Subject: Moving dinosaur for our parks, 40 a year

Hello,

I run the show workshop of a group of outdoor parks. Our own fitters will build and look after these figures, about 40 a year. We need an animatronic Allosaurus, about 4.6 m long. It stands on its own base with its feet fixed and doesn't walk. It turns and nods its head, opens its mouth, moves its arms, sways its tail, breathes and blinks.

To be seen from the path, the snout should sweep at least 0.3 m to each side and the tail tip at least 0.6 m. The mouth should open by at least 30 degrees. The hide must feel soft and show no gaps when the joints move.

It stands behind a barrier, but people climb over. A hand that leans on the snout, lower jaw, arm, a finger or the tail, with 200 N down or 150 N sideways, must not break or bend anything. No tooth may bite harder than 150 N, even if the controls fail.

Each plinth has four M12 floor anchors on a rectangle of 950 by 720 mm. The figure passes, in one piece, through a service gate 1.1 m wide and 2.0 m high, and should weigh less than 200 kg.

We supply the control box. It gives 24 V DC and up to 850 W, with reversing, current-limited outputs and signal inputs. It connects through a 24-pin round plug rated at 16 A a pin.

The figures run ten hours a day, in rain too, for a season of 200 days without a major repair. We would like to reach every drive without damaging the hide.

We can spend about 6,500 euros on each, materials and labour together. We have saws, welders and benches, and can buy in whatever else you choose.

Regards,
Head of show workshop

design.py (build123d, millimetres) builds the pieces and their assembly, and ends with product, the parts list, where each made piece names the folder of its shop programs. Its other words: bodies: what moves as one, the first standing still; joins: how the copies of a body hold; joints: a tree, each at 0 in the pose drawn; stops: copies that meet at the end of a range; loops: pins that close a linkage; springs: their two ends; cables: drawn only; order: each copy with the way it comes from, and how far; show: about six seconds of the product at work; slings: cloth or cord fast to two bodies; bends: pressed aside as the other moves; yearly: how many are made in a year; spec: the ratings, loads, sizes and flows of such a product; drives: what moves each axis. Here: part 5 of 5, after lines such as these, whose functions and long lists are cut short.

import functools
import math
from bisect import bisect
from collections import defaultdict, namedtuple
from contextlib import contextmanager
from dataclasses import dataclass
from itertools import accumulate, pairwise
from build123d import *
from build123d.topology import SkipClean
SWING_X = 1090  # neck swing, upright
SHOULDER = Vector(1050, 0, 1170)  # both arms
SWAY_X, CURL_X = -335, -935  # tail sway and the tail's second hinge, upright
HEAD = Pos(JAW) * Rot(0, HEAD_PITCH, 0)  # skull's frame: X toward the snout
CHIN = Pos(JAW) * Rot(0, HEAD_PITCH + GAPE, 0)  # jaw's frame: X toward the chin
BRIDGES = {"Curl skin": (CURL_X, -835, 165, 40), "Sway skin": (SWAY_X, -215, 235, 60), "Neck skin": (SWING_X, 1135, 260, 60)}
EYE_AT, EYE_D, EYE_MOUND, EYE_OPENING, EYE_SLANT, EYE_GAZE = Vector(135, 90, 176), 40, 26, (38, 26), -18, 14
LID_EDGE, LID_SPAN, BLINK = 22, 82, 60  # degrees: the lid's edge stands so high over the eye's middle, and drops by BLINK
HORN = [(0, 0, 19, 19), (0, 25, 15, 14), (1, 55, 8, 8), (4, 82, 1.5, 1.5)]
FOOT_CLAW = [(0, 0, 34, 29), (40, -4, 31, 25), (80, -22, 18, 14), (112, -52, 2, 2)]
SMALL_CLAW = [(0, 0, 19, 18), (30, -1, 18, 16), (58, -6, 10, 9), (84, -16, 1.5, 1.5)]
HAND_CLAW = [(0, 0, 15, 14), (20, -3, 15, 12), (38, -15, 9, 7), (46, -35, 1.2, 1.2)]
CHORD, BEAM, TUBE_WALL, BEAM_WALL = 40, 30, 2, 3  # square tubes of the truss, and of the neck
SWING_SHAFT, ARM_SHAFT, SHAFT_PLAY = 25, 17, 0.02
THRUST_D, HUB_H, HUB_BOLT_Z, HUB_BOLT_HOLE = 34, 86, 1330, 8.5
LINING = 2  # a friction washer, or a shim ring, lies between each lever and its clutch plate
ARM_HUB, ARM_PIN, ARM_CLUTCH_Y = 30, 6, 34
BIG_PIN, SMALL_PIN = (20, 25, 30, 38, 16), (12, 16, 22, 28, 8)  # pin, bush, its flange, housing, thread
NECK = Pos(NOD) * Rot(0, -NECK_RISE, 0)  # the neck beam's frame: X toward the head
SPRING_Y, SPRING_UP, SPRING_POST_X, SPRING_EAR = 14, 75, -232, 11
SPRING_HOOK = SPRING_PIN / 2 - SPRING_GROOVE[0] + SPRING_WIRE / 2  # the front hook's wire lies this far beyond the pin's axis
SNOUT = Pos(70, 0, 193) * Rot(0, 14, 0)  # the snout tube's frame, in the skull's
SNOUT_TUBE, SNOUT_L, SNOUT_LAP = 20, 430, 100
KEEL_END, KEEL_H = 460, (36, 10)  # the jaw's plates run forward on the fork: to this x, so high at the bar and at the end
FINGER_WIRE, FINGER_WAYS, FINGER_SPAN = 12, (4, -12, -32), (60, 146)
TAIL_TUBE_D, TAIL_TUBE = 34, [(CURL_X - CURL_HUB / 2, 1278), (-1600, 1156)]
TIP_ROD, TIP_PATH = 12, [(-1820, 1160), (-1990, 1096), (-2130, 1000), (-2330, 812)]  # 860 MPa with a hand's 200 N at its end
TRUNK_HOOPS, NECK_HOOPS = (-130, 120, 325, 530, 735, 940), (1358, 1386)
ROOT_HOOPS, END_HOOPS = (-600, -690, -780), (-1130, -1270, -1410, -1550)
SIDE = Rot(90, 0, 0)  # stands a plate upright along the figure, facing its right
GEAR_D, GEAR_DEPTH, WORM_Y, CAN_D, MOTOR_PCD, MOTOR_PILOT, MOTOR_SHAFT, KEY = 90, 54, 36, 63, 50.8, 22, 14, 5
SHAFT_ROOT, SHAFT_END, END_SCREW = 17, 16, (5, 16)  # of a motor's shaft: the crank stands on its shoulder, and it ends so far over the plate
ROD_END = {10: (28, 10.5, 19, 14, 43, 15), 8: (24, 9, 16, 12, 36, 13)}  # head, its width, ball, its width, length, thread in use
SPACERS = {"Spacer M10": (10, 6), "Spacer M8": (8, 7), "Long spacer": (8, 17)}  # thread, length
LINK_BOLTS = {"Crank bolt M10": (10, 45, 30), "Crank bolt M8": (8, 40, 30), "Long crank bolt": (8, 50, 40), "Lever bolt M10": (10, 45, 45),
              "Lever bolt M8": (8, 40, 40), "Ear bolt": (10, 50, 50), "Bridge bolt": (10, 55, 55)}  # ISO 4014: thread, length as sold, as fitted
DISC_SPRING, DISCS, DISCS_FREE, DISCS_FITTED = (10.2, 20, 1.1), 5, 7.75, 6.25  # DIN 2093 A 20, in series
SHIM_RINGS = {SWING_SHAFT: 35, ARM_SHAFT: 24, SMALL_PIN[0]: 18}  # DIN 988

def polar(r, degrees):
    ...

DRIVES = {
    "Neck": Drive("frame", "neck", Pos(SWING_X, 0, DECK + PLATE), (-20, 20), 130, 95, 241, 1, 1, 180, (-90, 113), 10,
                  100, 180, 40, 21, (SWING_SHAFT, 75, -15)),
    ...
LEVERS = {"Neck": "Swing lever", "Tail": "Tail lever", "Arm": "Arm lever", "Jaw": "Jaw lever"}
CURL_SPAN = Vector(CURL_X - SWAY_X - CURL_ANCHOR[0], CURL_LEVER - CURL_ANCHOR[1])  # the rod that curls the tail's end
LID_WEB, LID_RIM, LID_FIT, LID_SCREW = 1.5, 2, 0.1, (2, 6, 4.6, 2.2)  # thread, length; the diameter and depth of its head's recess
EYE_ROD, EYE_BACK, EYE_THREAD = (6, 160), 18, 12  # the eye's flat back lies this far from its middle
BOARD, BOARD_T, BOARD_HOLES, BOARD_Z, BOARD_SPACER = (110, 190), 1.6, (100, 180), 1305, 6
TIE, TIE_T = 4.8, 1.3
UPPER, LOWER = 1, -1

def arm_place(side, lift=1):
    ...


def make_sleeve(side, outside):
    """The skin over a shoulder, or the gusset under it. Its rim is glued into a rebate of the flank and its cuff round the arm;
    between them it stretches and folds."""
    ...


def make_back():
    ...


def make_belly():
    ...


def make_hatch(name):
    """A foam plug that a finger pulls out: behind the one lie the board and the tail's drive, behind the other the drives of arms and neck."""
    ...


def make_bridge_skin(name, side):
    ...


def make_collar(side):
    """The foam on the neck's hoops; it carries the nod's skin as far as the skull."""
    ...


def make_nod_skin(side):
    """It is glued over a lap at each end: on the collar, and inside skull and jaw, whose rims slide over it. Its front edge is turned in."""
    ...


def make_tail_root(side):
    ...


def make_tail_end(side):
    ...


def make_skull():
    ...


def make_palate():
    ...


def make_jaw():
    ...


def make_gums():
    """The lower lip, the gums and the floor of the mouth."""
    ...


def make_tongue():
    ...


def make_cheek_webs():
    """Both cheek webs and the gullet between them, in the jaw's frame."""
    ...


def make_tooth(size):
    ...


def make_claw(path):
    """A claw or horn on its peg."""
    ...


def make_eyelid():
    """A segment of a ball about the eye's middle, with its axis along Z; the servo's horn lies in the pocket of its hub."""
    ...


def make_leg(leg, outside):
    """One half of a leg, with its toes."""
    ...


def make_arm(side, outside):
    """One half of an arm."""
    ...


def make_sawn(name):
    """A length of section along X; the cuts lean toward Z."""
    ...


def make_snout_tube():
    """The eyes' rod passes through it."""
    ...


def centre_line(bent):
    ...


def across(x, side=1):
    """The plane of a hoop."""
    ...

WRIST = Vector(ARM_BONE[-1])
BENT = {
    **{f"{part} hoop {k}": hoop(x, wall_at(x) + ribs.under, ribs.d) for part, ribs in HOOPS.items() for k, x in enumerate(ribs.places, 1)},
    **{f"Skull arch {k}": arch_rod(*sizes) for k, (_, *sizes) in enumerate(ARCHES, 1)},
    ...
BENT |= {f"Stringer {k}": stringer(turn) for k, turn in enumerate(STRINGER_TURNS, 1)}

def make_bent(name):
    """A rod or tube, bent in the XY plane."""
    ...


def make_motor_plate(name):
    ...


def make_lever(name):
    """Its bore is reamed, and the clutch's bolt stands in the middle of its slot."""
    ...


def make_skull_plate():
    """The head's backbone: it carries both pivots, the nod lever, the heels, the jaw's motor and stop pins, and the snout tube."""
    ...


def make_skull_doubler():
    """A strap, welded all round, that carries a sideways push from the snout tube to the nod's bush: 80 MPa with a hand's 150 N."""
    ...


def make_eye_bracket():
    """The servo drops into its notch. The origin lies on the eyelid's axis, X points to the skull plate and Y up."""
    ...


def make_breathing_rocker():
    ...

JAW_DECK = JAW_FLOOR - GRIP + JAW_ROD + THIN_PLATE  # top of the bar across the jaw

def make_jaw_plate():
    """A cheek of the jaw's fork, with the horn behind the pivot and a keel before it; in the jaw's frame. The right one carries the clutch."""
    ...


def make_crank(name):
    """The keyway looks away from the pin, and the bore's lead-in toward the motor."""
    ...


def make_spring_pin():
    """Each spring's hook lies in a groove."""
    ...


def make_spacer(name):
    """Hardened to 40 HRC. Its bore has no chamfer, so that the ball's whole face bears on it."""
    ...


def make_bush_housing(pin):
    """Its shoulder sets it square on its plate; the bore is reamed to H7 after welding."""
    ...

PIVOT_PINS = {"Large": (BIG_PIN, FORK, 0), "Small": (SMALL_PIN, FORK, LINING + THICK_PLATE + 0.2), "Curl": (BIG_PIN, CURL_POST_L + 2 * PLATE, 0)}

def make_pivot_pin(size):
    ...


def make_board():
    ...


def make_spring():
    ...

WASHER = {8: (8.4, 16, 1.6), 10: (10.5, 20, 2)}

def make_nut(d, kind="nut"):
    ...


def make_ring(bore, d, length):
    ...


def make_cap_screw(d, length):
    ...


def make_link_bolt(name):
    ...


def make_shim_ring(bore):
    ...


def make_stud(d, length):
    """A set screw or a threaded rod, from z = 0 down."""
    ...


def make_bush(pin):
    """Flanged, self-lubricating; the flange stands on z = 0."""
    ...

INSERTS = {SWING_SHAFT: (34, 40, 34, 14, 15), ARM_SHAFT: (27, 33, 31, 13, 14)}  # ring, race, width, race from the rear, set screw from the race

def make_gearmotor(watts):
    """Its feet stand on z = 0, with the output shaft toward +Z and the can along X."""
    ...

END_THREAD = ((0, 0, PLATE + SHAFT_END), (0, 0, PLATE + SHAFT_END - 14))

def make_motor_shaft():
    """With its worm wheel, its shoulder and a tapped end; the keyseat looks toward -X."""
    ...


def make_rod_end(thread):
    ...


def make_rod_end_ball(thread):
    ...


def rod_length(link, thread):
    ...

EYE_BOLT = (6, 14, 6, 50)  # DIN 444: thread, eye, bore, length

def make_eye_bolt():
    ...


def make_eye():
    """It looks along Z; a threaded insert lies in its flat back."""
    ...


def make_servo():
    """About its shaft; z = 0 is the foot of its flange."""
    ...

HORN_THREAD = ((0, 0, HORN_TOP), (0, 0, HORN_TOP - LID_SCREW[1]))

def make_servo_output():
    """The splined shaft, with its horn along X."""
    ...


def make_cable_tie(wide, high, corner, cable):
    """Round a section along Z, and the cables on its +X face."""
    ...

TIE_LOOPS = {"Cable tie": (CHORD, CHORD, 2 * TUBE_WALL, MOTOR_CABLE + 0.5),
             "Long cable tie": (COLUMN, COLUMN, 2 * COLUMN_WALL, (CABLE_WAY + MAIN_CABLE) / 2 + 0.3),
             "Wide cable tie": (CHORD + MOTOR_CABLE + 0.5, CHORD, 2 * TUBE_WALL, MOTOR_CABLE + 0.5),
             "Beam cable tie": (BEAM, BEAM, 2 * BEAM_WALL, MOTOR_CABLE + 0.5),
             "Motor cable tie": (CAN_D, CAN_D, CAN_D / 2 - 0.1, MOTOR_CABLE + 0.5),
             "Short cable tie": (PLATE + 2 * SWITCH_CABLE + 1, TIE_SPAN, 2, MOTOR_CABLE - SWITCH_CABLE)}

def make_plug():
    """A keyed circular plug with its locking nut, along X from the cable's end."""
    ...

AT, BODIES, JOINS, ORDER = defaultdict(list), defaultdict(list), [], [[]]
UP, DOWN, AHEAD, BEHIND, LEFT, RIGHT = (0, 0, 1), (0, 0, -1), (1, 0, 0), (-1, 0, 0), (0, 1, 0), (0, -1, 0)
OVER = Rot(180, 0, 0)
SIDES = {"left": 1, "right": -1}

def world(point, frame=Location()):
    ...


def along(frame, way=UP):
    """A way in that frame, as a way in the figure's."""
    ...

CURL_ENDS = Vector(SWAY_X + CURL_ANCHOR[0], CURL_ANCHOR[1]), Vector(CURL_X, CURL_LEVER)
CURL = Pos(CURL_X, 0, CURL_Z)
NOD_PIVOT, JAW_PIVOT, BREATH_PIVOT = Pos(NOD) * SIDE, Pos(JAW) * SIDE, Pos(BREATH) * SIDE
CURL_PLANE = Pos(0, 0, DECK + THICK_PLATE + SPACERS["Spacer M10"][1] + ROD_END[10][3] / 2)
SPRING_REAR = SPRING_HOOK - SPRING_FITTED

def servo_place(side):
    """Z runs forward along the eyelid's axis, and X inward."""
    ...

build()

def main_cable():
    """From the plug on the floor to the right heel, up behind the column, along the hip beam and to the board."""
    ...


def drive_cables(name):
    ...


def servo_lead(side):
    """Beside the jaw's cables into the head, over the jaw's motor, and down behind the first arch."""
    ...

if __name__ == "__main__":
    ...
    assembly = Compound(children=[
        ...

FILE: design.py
        AT["Arm link rod"][0] * make_stud(DRIVES["Arm"].thread, rod_length(DRIVES["Arm"].link, DRIVES["Arm"].thread)),  # Arm link rod-1
        *[place * piece for piece in [make_nut(8, "thin")] for place in AT["Thin nut M8"]],  # Thin nut M8
        *[place * piece for piece in [make_rod_end(8)] for place in AT["Rod end M8"]],  # Rod end M8
        *[place * piece for piece in [make_rod_end_ball(8)] for place in AT["Rod end ball M8"]],  # Rod end ball M8
        *[place * piece for piece in [make_spacer("Spacer M8")] for place in AT["Spacer M8"]],  # Spacer M8
        *[place * piece for piece in [make_link_bolt("Crank bolt M8")] for place in AT["Crank bolt M8"]],  # Crank bolt M8
        *[place * piece for piece in [make_link_bolt("Lever bolt M8")] for place in AT["Lever bolt M8"]],  # Lever bolt M8
        AT["Breath motor plate"][0] * make_motor_plate("Breath"),  # Breath motor plate-1
        AT["Breathing hanger"][0] * make_sawn("Breathing hanger"),  # Breathing hanger-1
        AT["Breathing rocker"][0] * make_breathing_rocker(),  # Breathing rocker-1
        *[place * piece for piece in [make_bent("Breathing bow")] for place in AT["Breathing bow"]],  # Breathing bow
        AT["Breath motor"][0] * make_gearmotor(DRIVES["Breath"].watts),  # Breath motor-1
        AT["Breath motor shaft"][0] * make_motor_shaft(),  # Breath motor shaft-1
        AT["Breath crank"][0] * make_crank("Breath"),  # Breath crank-1
        AT["Breath link rod"][0] * make_stud(DRIVES["Breath"].thread, rod_length(DRIVES["Breath"].link, DRIVES["Breath"].thread)),  # Breath link rod-1
        AT["Skull plate"][0] * make_skull_plate(),  # Skull plate-1
        AT["Small bush housing"][0] * make_bush_housing(SMALL_PIN),  # Small bush housing-1
        AT["Skull doubler"][0] * make_skull_doubler(),  # Skull doubler-1
        *[place * piece for piece in [make_sawn("Stop pin")] for place in AT["Stop pin"]],  # Stop pin
        AT["Spring pin"][0] * make_spring_pin(),  # Spring pin-1
        AT["Snout tube"][0] * make_snout_tube(),  # Snout tube-1
        AT["Skull arch 1"][0] * make_bent("Skull arch 1"),  # Skull arch 1-1
        AT["Skull arch 2"][0] * make_bent("Skull arch 2"),  # Skull arch 2-1
        AT["Skull arch 3"][0] * make_bent("Skull arch 3"),  # Skull arch 3-1
        AT["Skull arch 4"][0] * make_bent("Skull arch 4"),  # Skull arch 4-1
        *[place * piece for piece in [make_bush(SMALL_PIN)] for place in AT["Small bush"]],  # Small bush
        AT["Jaw fork"][0] * make_bent("Jaw fork"),  # Jaw fork-1
        AT["Jaw bar"][0] * make_sawn("Jaw bar"),  # Jaw bar-1
        *[place * piece for piece in [make_jaw_plate()] for place in AT["Jaw plate"]],  # Jaw plate
        AT["Shim ring 12"][0] * make_shim_ring(SMALL_PIN[0]),  # Shim ring 12-1
        AT["Jaw lever"][0] * make_lever("Jaw"),  # Jaw lever-1
        AT["Small pivot pin"][0] * make_pivot_pin("Small"),  # Small pivot pin-1
        AT["Washer M8"][0] * make_ring(*WASHER[8]),  # Washer M8-1
        AT["Jaw motor"][0] * make_gearmotor(DRIVES["Jaw"].watts),  # Jaw motor-1
        AT["Jaw motor shaft"][0] * make_motor_shaft(),  # Jaw motor shaft-1
        AT["Jaw crank"][0] * make_crank("Jaw"),  # Jaw crank-1
        AT["Jaw link rod"][0] * make_stud(DRIVES["Jaw"].thread, rod_length(DRIVES["Jaw"].link, DRIVES["Jaw"].thread)),  # Jaw link rod-1
        AT["Long spacer"][0] * make_spacer("Long spacer"),  # Long spacer-1
        AT["Long crank bolt"][0] * make_link_bolt("Long crank bolt"),  # Long crank bolt-1
        AT["Nod link rod"][0] * make_stud(DRIVES["Nod"].thread, rod_length(DRIVES["Nod"].link, DRIVES["Nod"].thread)),  # Nod link rod-1
        *[place * piece for piece in [make_nut(6)] for place in AT["Nut M6"]],  # Nut M6
        *[place * piece for piece in [make_eye_bolt()] for place in AT["Eye bolt"]],  # Eye bolt
        *[place * piece for piece in [make_spring()] for place in AT["Balance spring"]],  # Balance spring
        *[place * piece for piece in [make_ring(3.2, 6, BOARD_SPACER)] for place in AT["Board spacer"]],  # Board spacer
        AT["Junction board"][0] * make_board(),  # Junction board-1
        *[place * piece for piece in [make_cap_screw(3, 12)] for place in AT["Screw M3x12"]],  # Screw M3x12
        AT["Plug"][0] * make_plug(),  # Plug-1
        *[place * piece for piece in [make_cable_tie(*TIE_LOOPS["Cable tie"])] for place in AT["Cable tie"]],  # Cable tie
        *[place * piece for piece in [make_cable_tie(*TIE_LOOPS["Wide cable tie"])] for place in AT["Wide cable tie"]],  # Wide cable tie
        *[place * piece for piece in [make_cable_tie(*TIE_LOOPS["Long cable tie"])] for place in AT["Long cable tie"]],  # Long cable tie
        *[place * piece for piece in [make_cable_tie(*TIE_LOOPS["Beam cable tie"])] for place in AT["Beam cable tie"]],  # Beam cable tie
        *[place * piece for piece in [make_cable_tie(*TIE_LOOPS["Motor cable tie"])] for place in AT["Motor cable tie"]],  # Motor cable tie
        AT["Short cable tie"][0] * make_cable_tie(*TIE_LOOPS["Short cable tie"]),  # Short cable tie-1
        AT["Back"][0] * make_back(),  # Back-1
        AT["Belly"][0] * make_belly(),  # Belly-1
        AT["Pelvis hatch"][0] * make_hatch("Pelvis"),  # Pelvis hatch-1
        AT["Chest hatch"][0] * make_hatch("Chest"),  # Chest hatch-1
        AT["Tail root upper"][0] * make_tail_root(UPPER),  # Tail root upper-1
        AT["Tail root lower"][0] * make_tail_root(LOWER),  # Tail root lower-1
        AT["Tail end upper"][0] * make_tail_end(UPPER),  # Tail end upper-1
        AT["Tail end lower"][0] * make_tail_end(LOWER),  # Tail end lower-1
        AT["Collar upper"][0] * make_collar(UPPER),  # Collar upper-1
        AT["Collar lower"][0] * make_collar(LOWER),  # Collar lower-1
        AT["Sway skin upper"][0] * make_bridge_skin("Sway skin", UPPER),  # Sway skin upper-1
        AT["Sway skin lower"][0] * make_bridge_skin("Sway skin", LOWER),  # Sway skin lower-1
        AT["Curl skin upper"][0] * make_bridge_skin("Curl skin", UPPER),  # Curl skin upper-1
        AT["Curl skin lower"][0] * make_bridge_skin("Curl skin", LOWER),  # Curl skin lower-1
        AT["Neck skin upper"][0] * make_bridge_skin("Neck skin", UPPER),  # Neck skin upper-1
        AT["Neck skin lower"][0] * make_bridge_skin("Neck skin", LOWER),  # Neck skin lower-1
        AT["Nod skin upper"][0] * make_nod_skin(UPPER),  # Nod skin upper-1
        AT["Nod skin lower"][0] * make_nod_skin(LOWER),  # Nod skin lower-1
        AT["Left shoulder skin"][0] * make_sleeve(1, True),  # Left shoulder skin-1
        AT["Left armpit skin"][0] * make_sleeve(1, False),  # Left armpit skin-1
        AT["Right shoulder skin"][0] * make_sleeve(-1, True),  # Right shoulder skin-1
        AT["Right armpit skin"][0] * make_sleeve(-1, False),  # Right armpit skin-1
        AT["Skull"][0] * make_skull(),  # Skull-1
        AT["Jaw"][0] * make_jaw(),  # Jaw-1
        AT["Palate"][0] * make_palate(),  # Palate-1
        AT["Gums"][0] * make_gums(),  # Gums-1
        AT["Cheek webs"][0] * make_cheek_webs(),  # Cheek webs-1
        AT["Tongue"][0] * make_tongue(),  # Tongue-1
        *[place * piece for piece in [make_tooth("small")] for place in AT["Small tooth"]],  # Small tooth
        *[place * piece for piece in [make_tooth("middle")] for place in AT["Middle tooth"]],  # Middle tooth
        *[place * piece for piece in [make_tooth("large")] for place in AT["Large tooth"]],  # Large tooth
        *[place * piece for piece in [make_eye()] for place in AT["Eye"]],  # Eye
        AT["Eye rod"][0] * make_stud(*EYE_ROD),  # Eye rod-1
        *[place * piece for piece in [make_eye_bracket()] for place in AT["Eye bracket"]],  # Eye bracket
        *[place * piece for piece in [make_servo()] for place in AT["Eyelid servo"]],  # Eyelid servo
        *[place * piece for piece in [make_servo_output()] for place in AT["Eyelid servo output"]],  # Eyelid servo output
        *[place * piece for piece in [make_eyelid()] for place in AT["Eyelid"]],  # Eyelid
        *[place * piece for piece in [make_cap_screw(*LID_SCREW[:2])] for place in AT["Screw M2x6"]],  # Screw M2x6
        *[place * piece for piece in [make_claw(HORN)] for place in AT["Horn"]],  # Horn
        AT["Left leg inner"][0] * make_leg("left", False),  # Left leg inner-1
        AT["Left leg outer"][0] * make_leg("left", True),  # Left leg outer-1
        *[place * piece for piece in [make_claw(FOOT_CLAW)] for place in AT["Foot claw"]],  # Foot claw
        *[place * piece for piece in [make_claw(SMALL_CLAW)] for place in AT["Dew claw"]],  # Dew claw
        AT["Left arm inner"][0] * make_arm(1, False),  # Left arm inner-1
        AT["Left arm outer"][0] * make_arm(1, True),  # Left arm outer-1
        *[place * piece for piece in [make_claw(HAND_CLAW)] for place in AT["Hand claw"]],  # Hand claw
        AT["Right leg inner"][0] * make_leg("right", False),  # Right leg inner-1
        AT["Right leg outer"][0] * make_leg("right", True),  # Right leg outer-1
        AT["Right arm inner"][0] * make_arm(-1, False),  # Right arm inner-1
        AT["Right arm outer"][0] * make_arm(-1, True),  # Right arm outer-1
    ])

ORANGE, RUST, IVORY, TAN, RED, PINK, CREAM, BLACK = "#d07a28", "#c65f2c", "#e2dccd", "#d8bf9c", "#b5352a", "#e5766c", "#efdcab", "#1d1d1f"
HALVES = (("upper", ORANGE), ("lower", IVORY))
FLESH = {  # open-cell polyurethane foam, with the ground colour of the skin that covers it
    "Back": ORANGE, "Belly": IVORY, "Pelvis hatch": IVORY, "Chest hatch": IVORY, "Skull": RUST, "Jaw": TAN, "Palate": RED, "Gums": RED,
    "Tongue": PINK,
    **{f"{name} {half}": colour for name in ("Tail root", "Tail end", "Collar") for half, colour in HALVES},
    **{f"{side} {part} {half}": ORANGE for side in ("Left", "Right") for part in ("leg", "arm") for half in ("inner", "outer")},
}
SLEEVES = [f"{side} {part} skin" for side in ("Left", "Right") for part in ("shoulder", "armpit")]
SKINS = {"Cheek webs": RED, **dict.fromkeys(SLEEVES, ORANGE),
         **{f"{name} {half}": colour for name in (*BRIDGES, "Nod skin") for half, colour in HALVES}}
RESIN = {"Small tooth": CREAM, "Middle tooth": CREAM, "Large tooth": CREAM, "Horn": CREAM, "Foot claw": BLACK, "Dew claw": BLACK,
         "Hand claw": BLACK, "Eyelid": RUST}
BRIGHT = ("Swing shaft", "Arm shaft", *(f"{size} pivot pin" for size in PIVOT_PINS), "Thrust ring", *SPACERS, "Crank cap",
          *(f"{name} crank" for name in DRIVES))
BASE = ("Long rail", "End rail", "Cross rail", "Anchor tab", "Foot plate")
PRIMED = "#8a8f94 paint"
SPECIAL = {"Junction board": ("FR4", "green"), "Balance spring": ("stainless steel 304", "stainless steel"),
           "Tip rod": ("spring steel", PRIMED)}


def thread(d, start, end, male=False):
    return {"male": male, "d": d, "pitch": {2: 0.4, 5: 0.8, 6: 1, 8: 1.25, 10: 1.5}[d], "from": list(start), "to": list(end)}


def unit(names, sold_as, grams, finish="steel", threads=(), materials=("steel", "steel")):
    """A bought unit that moves: its fixed and its moving piece."""
    return {name: {"bought": sold_as, "material": material, "finish": look, "grams": g, **({"threads": t} if t else {})}
            for name, g, look, t, material in zip(names, grams, (finish, "steel"), threads or ((), ()), materials)}


LINKS = {**{name: (d.link, d.thread) for name, d in DRIVES.items()}, "Curl": (CURL_SPAN.length, 10)}
MOTOR_GRAMS = {30: 950, 40: 1150, 60: 1500, 100: 2200}
BOUGHT = {
    **{name: {"bought": f"{standard} {name.split()[-1]}"} for name in AT for start, standard in
       (("Bolt", "ISO4017"), ("Screw", "ISO4762"), ("Nut", "ISO4032"), ("Thin nut", "ISO4035"), ("Lock nut", "ISO7040"),
        ("Washer", "ISO7089"), ("Countersunk screw", "ISO10642")) if name.startswith(start)},
    "Set screw M6": {"bought": "ISO4026 M6x6"},
    **{name: {"bought": f"hexagon bolt ISO 4014 M{d} x {sold}, 8.8" + f", cut to {length}" * (length < sold), "material": "steel",
              "finish": "zinc steel", "grams": round(d * d * (length + 17) / 165),
              "threads": [thread(d, (0, 0, 2 * d + 6 - sold), (0, 0, -length), True)]}
       for name, (d, sold, length) in LINK_BOLTS.items()},
    "Friction washer": {"bought": "friction washer 10.5 x 30 x 2, moulded clutch lining, friction 0.35 to 0.4", "material": "phenolic laminate",
                        "finish": "brown plastic", "grams": 2.4},
    "Clutch washer": {"bought": "large washer ISO 7093 M10, 10.5 x 30 x 2.5", "material": "steel", "finish": "zinc steel", "grams": 12},
    "Disc springs": {"bought": f"{DISCS} disc springs DIN 2093 A 20 x 10.2 x 1.1 in series, free {DISCS_FREE}, fitted {DISCS_FITTED}, 1370 N",
                     "material": "spring steel", "finish": "blackened steel", "grams": 10},
    **{f"Shim ring {bore}": {"bought": f"shim ring DIN 988 {bore} x {d} x {LINING}", "material": "steel", "finish": "steel",
                             "grams": round((d * d - bore * bore) / 80)} for bore, d in SHIM_RINGS.items()},
    "Roll pin": {"bought": f"slotted spring pin ISO 8752 {ARM_PIN} x {ARM_HUB}", "material": "steel", "finish": "blackened steel",
                 "grams": 4},
    **{name: {"bought": f"cable tie {TIE} x {length}", "material": "PA6", "finish": "black plastic", "grams": grams}
       for name, length, grams in (("Short cable tie", 120, 0.7), ("Beam cable tie", 200, 1.2), ("Cable tie", 250, 1.5),
                                   ("Wide cable tie", 250, 1.5), ("Long cable tie", 300, 1.8), ("Motor cable tie", 300, 1.8))},
    **{f"{name} link rod": {"bought": f"ROD M{d}x{rod_length(link, d)}"} for name, (link, d) in LINKS.items()},
    "Key": {"bought": "parallel key DIN 6885 B 5 x 5 x 10", "material": "steel", "finish": "steel", "grams": 2},
    "Large bush": {"bought": "flanged bush, self-lubricating bronze, 20 x 25 x 14", "material": "bronze", "finish": "bronze", "grams": 25},
    "Small bush": {"bought": "flanged bush, self-lubricating bronze, 12 x 16 x 14", "material": "bronze", "finish": "bronze", "grams": 13},
    "Eye bolt": {"bought": "eye bolt DIN 444 M6 x 50", "material": "steel", "finish": "zinc steel", "grams": 15,
                 "threads": [thread(6, (0, 0, -10), (0, 0, -EYE_BOLT[3]), True)]},
    "Board spacer": {"bought": "nylon spacer 3.2 x 6 x 6", "material": "PA6", "finish": "white plastic", "grams": 0.2},

    "Eye": {"bought": f"acrylic reptile eye, {EYE_D} mm ball with M6 insert", "material": "acrylic", "finish": "#c99a1c plastic", "grams": 42,
            "threads": [thread(EYE_ROD[0], (0, 0, -EYE_BACK), (0, 0, EYE_THREAD - EYE_BACK))]},
    "Eye rod": {"bought": "ROD M{}x{}".format(*EYE_ROD)},
    **unit(("Eyelid servo", "Eyelid servo output"), "micro servo with metal gears and horn, 6 V, 0.22 N m, 0.08 s for 60 degrees", (12, 1.5),
           "black plastic", ((), [thread(LID_SCREW[0], *HORN_THREAD)]), ("ABS", "aluminium 6061-T6")),
    "Plug": {"bought": "circular power plug, 24 pins, 24 V 16 A a pin, keyed, IP67", "material": "PA6", "finish": "black plastic",
             "grams": 110},
    **unit(("Flange bearing", "Flange bearing ring"), "flanged ball bearing UCF205, sealed", (640, 160), "#2f5d3a paint",
           ((), [thread(6, (SWING_SHAFT / 2, 0, INSERTS[SWING_SHAFT][4]), (INSERTS[SWING_SHAFT][0] / 2, 0, INSERTS[SWING_SHAFT][4]))]),
           ("cast iron", "steel")),
    **unit(("Pillow block", "Pillow block ring"), "pillow block ball bearing UCP203, sealed", (520, 110), "#2f5d3a paint",
           ((), [thread(6, (ARM_SHAFT / 2, 0, INSERTS[ARM_SHAFT][4]), (INSERTS[ARM_SHAFT][0] / 2, 0, INSERTS[ARM_SHAFT][4]))]),
           ("cast iron", "steel")),
    **unit(("Home switch", "Home switch leaf"), "sealed microswitch V3 with leaf, 24 V 0.1 A", (8, 0.3), "black plastic",
           materials=("PBT-GF30", "spring steel")),
}
BOUGHT["Home switch leaf"]["flexible"] = True
for d, (*_, length, used) in ROD_END.items():
    BOUGHT |= unit((f"Rod end M{d}", f"Rod end ball M{d}"), f"rod end bearing SI{d}, female M{d}", (6 * d, 1.5 * d), "zinc steel",
                   ([thread(d, (length, 0, 0), (length - used - 5, 0, 0))], ()))
for name, drive in DRIVES.items():
    feet = [polar(MOTOR_PCD / 2, a) for a in (0, 120, 240)]
    BOUGHT |= unit((f"{name} motor", f"{name} motor shaft"),
                   f"DC motor with worm gear, 24 V {drive.watts} W, {drive.ratio}:1, {1800 // drive.ratio} rpm",
                   (MOTOR_GRAMS[drive.watts], 200), "dark grey paint",
                   ([thread(6, at, at + Vector(0, 0, -14)) for at in feet], [thread(END_SCREW[0], *END_THREAD)]))


def made(name):
    if name in FLESH:
        material, finish = "foam", f"{FLESH[name]} paint"
    elif name in SKINS:
        material, finish = "rubber", f"{SKINS[name]} plastic"
    elif name in RESIN:
        material, finish = "resin", f"{RESIN[name]} paint"
    elif name in BRIGHT:
        material, finish = "steel C45", "zinc steel"
    elif name in LEVERS.values():
        material, finish = "mild steel S235", "zinc steel"
    else:
        material, finish = SPECIAL.get(name, ("mild steel S235", "black paint" if name in BASE else PRIMED))
    return {"folder": name.lower().replace(" ", "_"), "material": material, "finish": finish}


def hinge(name, on, moves, frame, point=(0, 0, 0), **more):
    return {"name": name, "type": "hinge", "on": on, "moves": moves, "at": world(point, frame), "axis": world(along(frame)), **more}


JOINT = {"Neck": "neck swing", "Nod": "head nod", "Jaw": "jaw", "Arm": "arms", "Tail": "tail sway", "Breath": "breathing"}
PIVOT = {"Neck": Pos(SWING_X, 0, HUB_BOLT_Z), "Nod": NOD_PIVOT, "Jaw": JAW_PIVOT, "Arm": Pos(SHOULDER) * Rot(-90, 0, 0),
         "Tail": Pos(SWAY_X, 0, HUB_BOLT_Z), "Breath": BREATH_PIVOT}
JOINTS, LOOPS = [], []
for name, drive in DRIVES.items():
    crank, link, plane = f"{name.lower()} crank", f"{name.lower()} link", drive.plane
    JOINTS += [hinge(JOINT[name], drive.on, drive.moves, PIVOT[name], range=list(drive.travel)),
               hinge(crank, drive.on, crank, drive.frame, drive.motor), hinge(link, crank, link, plane, drive.pin)]
    LOOPS.append({"between": [link, drive.moves], "at": world(drive.tip, plane), "axis": world(along(plane))})
JOINTS += [hinge(f"{name} eyelid", "head", f"{name} eyelid", servo_place(s) * (OVER if s > 0 else Location()), range=[0, BLINK])
           for name, s in SIDES.items()]
JOINTS += [hinge("tail curl", "tail", "tail end", CURL), hinge("curl link", "frame", "curl link", CURL_PLANE, CURL_ENDS[0])]
LOOPS.append({"between": ["curl link", "tail end"], "at": world(CURL_ENDS[1], CURL_PLANE), "axis": world(UP)})
STOPS = {"Neck": [["Neck clutch plate-1", "Stop collar-1"]] * 2, "Tail": [["Tail clutch plate-1", "Stop collar-2"]] * 2,
         "Arm": [["Arm clutch plate-1", "Chest plate-1"]] * 2, "Jaw": [["Jaw plate-1", "Stop pin-1"], ["Jaw plate-1", "Stop pin-2"]],
         "Nod": [["Skull plate-1", "Neck beam-1"]] * 2}


product = {
    "name": "Animatronic",
    "yearly": 40,
    "pieces": {name: BOUGHT.get(name) or made(name) for name in AT},
    "bodies": dict(BODIES),
    # The screws in cranks, motors and the jaw's lever and all set screws also get thread locker
    "joins": JOINS,
    # Each crank turns on and on, and its joint swings about half a degree past the range; the curl rod gives the tail's end about 10 degrees each way
    "joints": JOINTS,
    "loops": LOOPS,
    "stops": [{"joint": JOINT[name], "at": at, "between": pair} for name, pairs in STOPS.items() for at, pair in zip(DRIVES[name].stops, pairs)],
    # The worm gears hold every joint without power, up to the slip of its clutch. Like all such figures it runs behind a barrier.
    # The jaw's clutch holds a bite to 30 N m at any angle: less the jaw's weight, 95 N at the rear teeth and 45 N at the front ones
    "drives": [*({"joint": JOINT[name], "by": [f"{name} motor-1", f"{name} motor shaft-1"], "rated": d.torque, "peak": 2 * d.torque,
                  "speed": d.speed} for name, d in DRIVES.items()),
               *({"joint": f"{name} eyelid", "by": [f"Eyelid servo-{k}", f"Eyelid servo output-{k}"], "rated": 0.07, "peak": 0.2, "speed": 500}
                 for k, name in enumerate(SIDES, 1))],
    # The skins are coated stretch cloth: they fold on the inside of a bend and stretch on the outside, and stop no joint
    # At full travel the free skin stretches by 20% at the curl, 25% at the tail's root, 40% at the nape and 55% at throat and neck.
    # At 0.12 MPa that is 0.24 N/mm, or 10 kPa on its laps and tucks. It then drags 20 N m on the neck, 15 on the tail, 10 on the nod
    # and 6 on the jaw; the cranks are at their dead centres there, so the motors feel half of that at most.
    # Each shoulder's cuff goes 48 mm each way with its arm: the skin stretches by 30% before and behind it, 45% in the armpit, and drags 4 N m
    "slings": [*([f"{name} skin {half}-1", *ends] for half in ("upper", "lower")
                 for name, *ends in (("Neck", "frame", "neck"), ("Sway", "frame", "tail"), ("Curl", "tail", "tail end"))),
               ["Nod skin upper-1", "neck", "head"], ["Nod skin lower-1", "neck", "jaw"], ["Cheek webs-1", "jaw", "head"],
               *([f"{name}-1", "frame", "arms"] for name in SLEEVES)],
    "bends": [[f"Home switch leaf-{k}", f"{name} crank-1"] for k, name in enumerate(("Tail", "Nod", "Neck", "Jaw", "Arm", "Breath"), 1)],
    "springs": [{"copy": f"Balance spring-{k}", "from": ["neck", world((SPRING_REAR, y, SPRING_UP), NECK)],
                 "to": ["head", world((SPRING_HOOK, y, SPRING_UP), NECK)]}
                for k, y in enumerate((SPRING_Y, -SPRING_Y), 1)],
    # Each driver starts its motor on a ramp, and has a trip of 1 to 4 A at which it runs the motor back. The trip is set on the bench,
    # with a spring balance at mid stroke, to three quarters of the drive's peak, so it acts before the clutch slips, whatever the worm's losses.
    # Near a dead centre the current can't tell a hand: there the clutch gives, and the crank turns on and lets go, the jaw's within 0.6 s.
    # The nod has no clutch yet, so near its dead centres it can crush a hand between head and neck.
    # The jaw parks half open, a quarter turn past its switch. A key on the box jogs each motor either way at its peak current,
    # and so sets a slipped clutch back against the joint's stops.
    # The 22-core main cable (12 x 1.5, 10 x 0.5 mm2) runs from its plug (16 A a pin) to J1 and J2 of the junction board (16 A a pin).
    # Each motor has two cores of 1.5 mm2 of its own, from its driver to its socket. Outlet, rated and peak current, usual trip, fuse:
    #   tail 60 W, J3, 3.3 and 6.7 A, 2.4 A, 10 A       breathing 30 W, J4, 1.7 and 3.3 A, 1 A, 5 A    arms 40 W, J5, 2.2 and 4.4 A, 2 A, 7.5 A
    #   neck 100 W, J6, 5.6 and 11.1 A, 3.6 A, 15 A     nod 100 W, J7, 5.6 and 11.1 A, 4 A, 15 A       jaw 60 W, J8, 3.3 and 6.7 A, 2.8 A, 10 A
    #   in all 22 and 43 A at 24 V
    # The eyelid servos hang on J9, each by a lead of 3 x 0.25 mm2: 6 V from a 3 A converter in the box (0.7 A each at stall, fuse 2 A),
    # a pulse output of the box for each, and the common core. The stop button cuts that converter too.
    # Each home switch, on 2 x 0.5 mm2 from the same outlet, pulls its 24 V 10 mA input of the box to the common core.
    # The cables end in coded plugs that fit the board's headers and the motors' sockets; only the floor plug is drawn
    # Nothing in the figure carries more than 24 V, so its steel has no earth wire
    "cables": [main_cable(), *(c for name in DRIVES for c in drive_cables(name)), *map(servo_lead, SIDES.values())],
    "order": ORDER[0],
    "show": [
        {"move": {"neck swing": -20, "tail sway": 15, "head nod": -12, "jaw": 30, "arms": 15, "breathing": 7}, "seconds": 1.5},
        {"move": {"left eyelid": BLINK, "right eyelid": BLINK}, "seconds": 0.2},
        {"move": {"left eyelid": 0, "right eyelid": 0}, "seconds": 0.2},
        {"move": {"neck swing": 0, "tail sway": 0, "head nod": 0, "jaw": -5, "arms": -15, "breathing": -1}, "seconds": 1.5},
        {"move": {"neck swing": 20, "tail sway": -15, "head nod": 12, "jaw": 30, "arms": 15, "breathing": 7}, "seconds": 1.5},
        {"move": {"neck swing": 0, "tail sway": 0, "head nod": 0, "jaw": 0, "arms": 0, "breathing": 0}, "seconds": 1.5},
    ],
    "spec": {
        "grams": 145000,
        "volts": 24,
        "watts": 850,
        "loads": [  # a visitor's hand: 200 N down, 150 N sideways
            *({"on": copy, "newtons": newtons, "way": world(way), "at": at}
              for copy, at in (("Snout tube-1", world((SNOUT_L - 10, 0, 0), HEAD * SNOUT)),
                               ("Tail tube-1", world((TAIL_TUBE[-1][0] + 10, 0, TAIL_TUBE[-1][1]))))
              for newtons, way in ((200, DOWN), (150, LEFT))),
            *({"on": "Tip rod-1", "newtons": newtons, "way": world(way), "at": world((TIP_PATH[-1][0], 0, TIP_PATH[-1][1]))}
              for newtons, way in ((200, DOWN), (150, LEFT))),
            *({"on": f"{name}-2", "newtons": newtons, "way": world(way), "at": world(centre_line(BENT[name]) @ share, across(x))}
              for name, x, share, newtons, way in (("Tail hoop 1", ROOT_HOOPS[0], 0.02, 200, DOWN),
                                                   ("Neck hoop 1", NECK_HOOPS[0], 0.5, 110, BEHIND))),  # the pull of the neck's skin
            {"on": "Jaw plate-1", "newtons": 200, "way": world(DOWN), "at": world((KEEL_END - 10, BEAM / 2, JAW_DECK), CHIN)},
            {"on": "Arm tube-1", "newtons": 200, "way": world(DOWN), "at": world((WRIST.X - 10, 0, WRIST.Y), arm_place(1))},
            {"on": "Finger wire-2", "newtons": 200, "way": world(DOWN),
             "at": world(WRIST + polar(FINGER_SPAN[1] - 3, FINGER_WAYS[1]), arm_place(1) * SIDE)},
        ],
    },
}
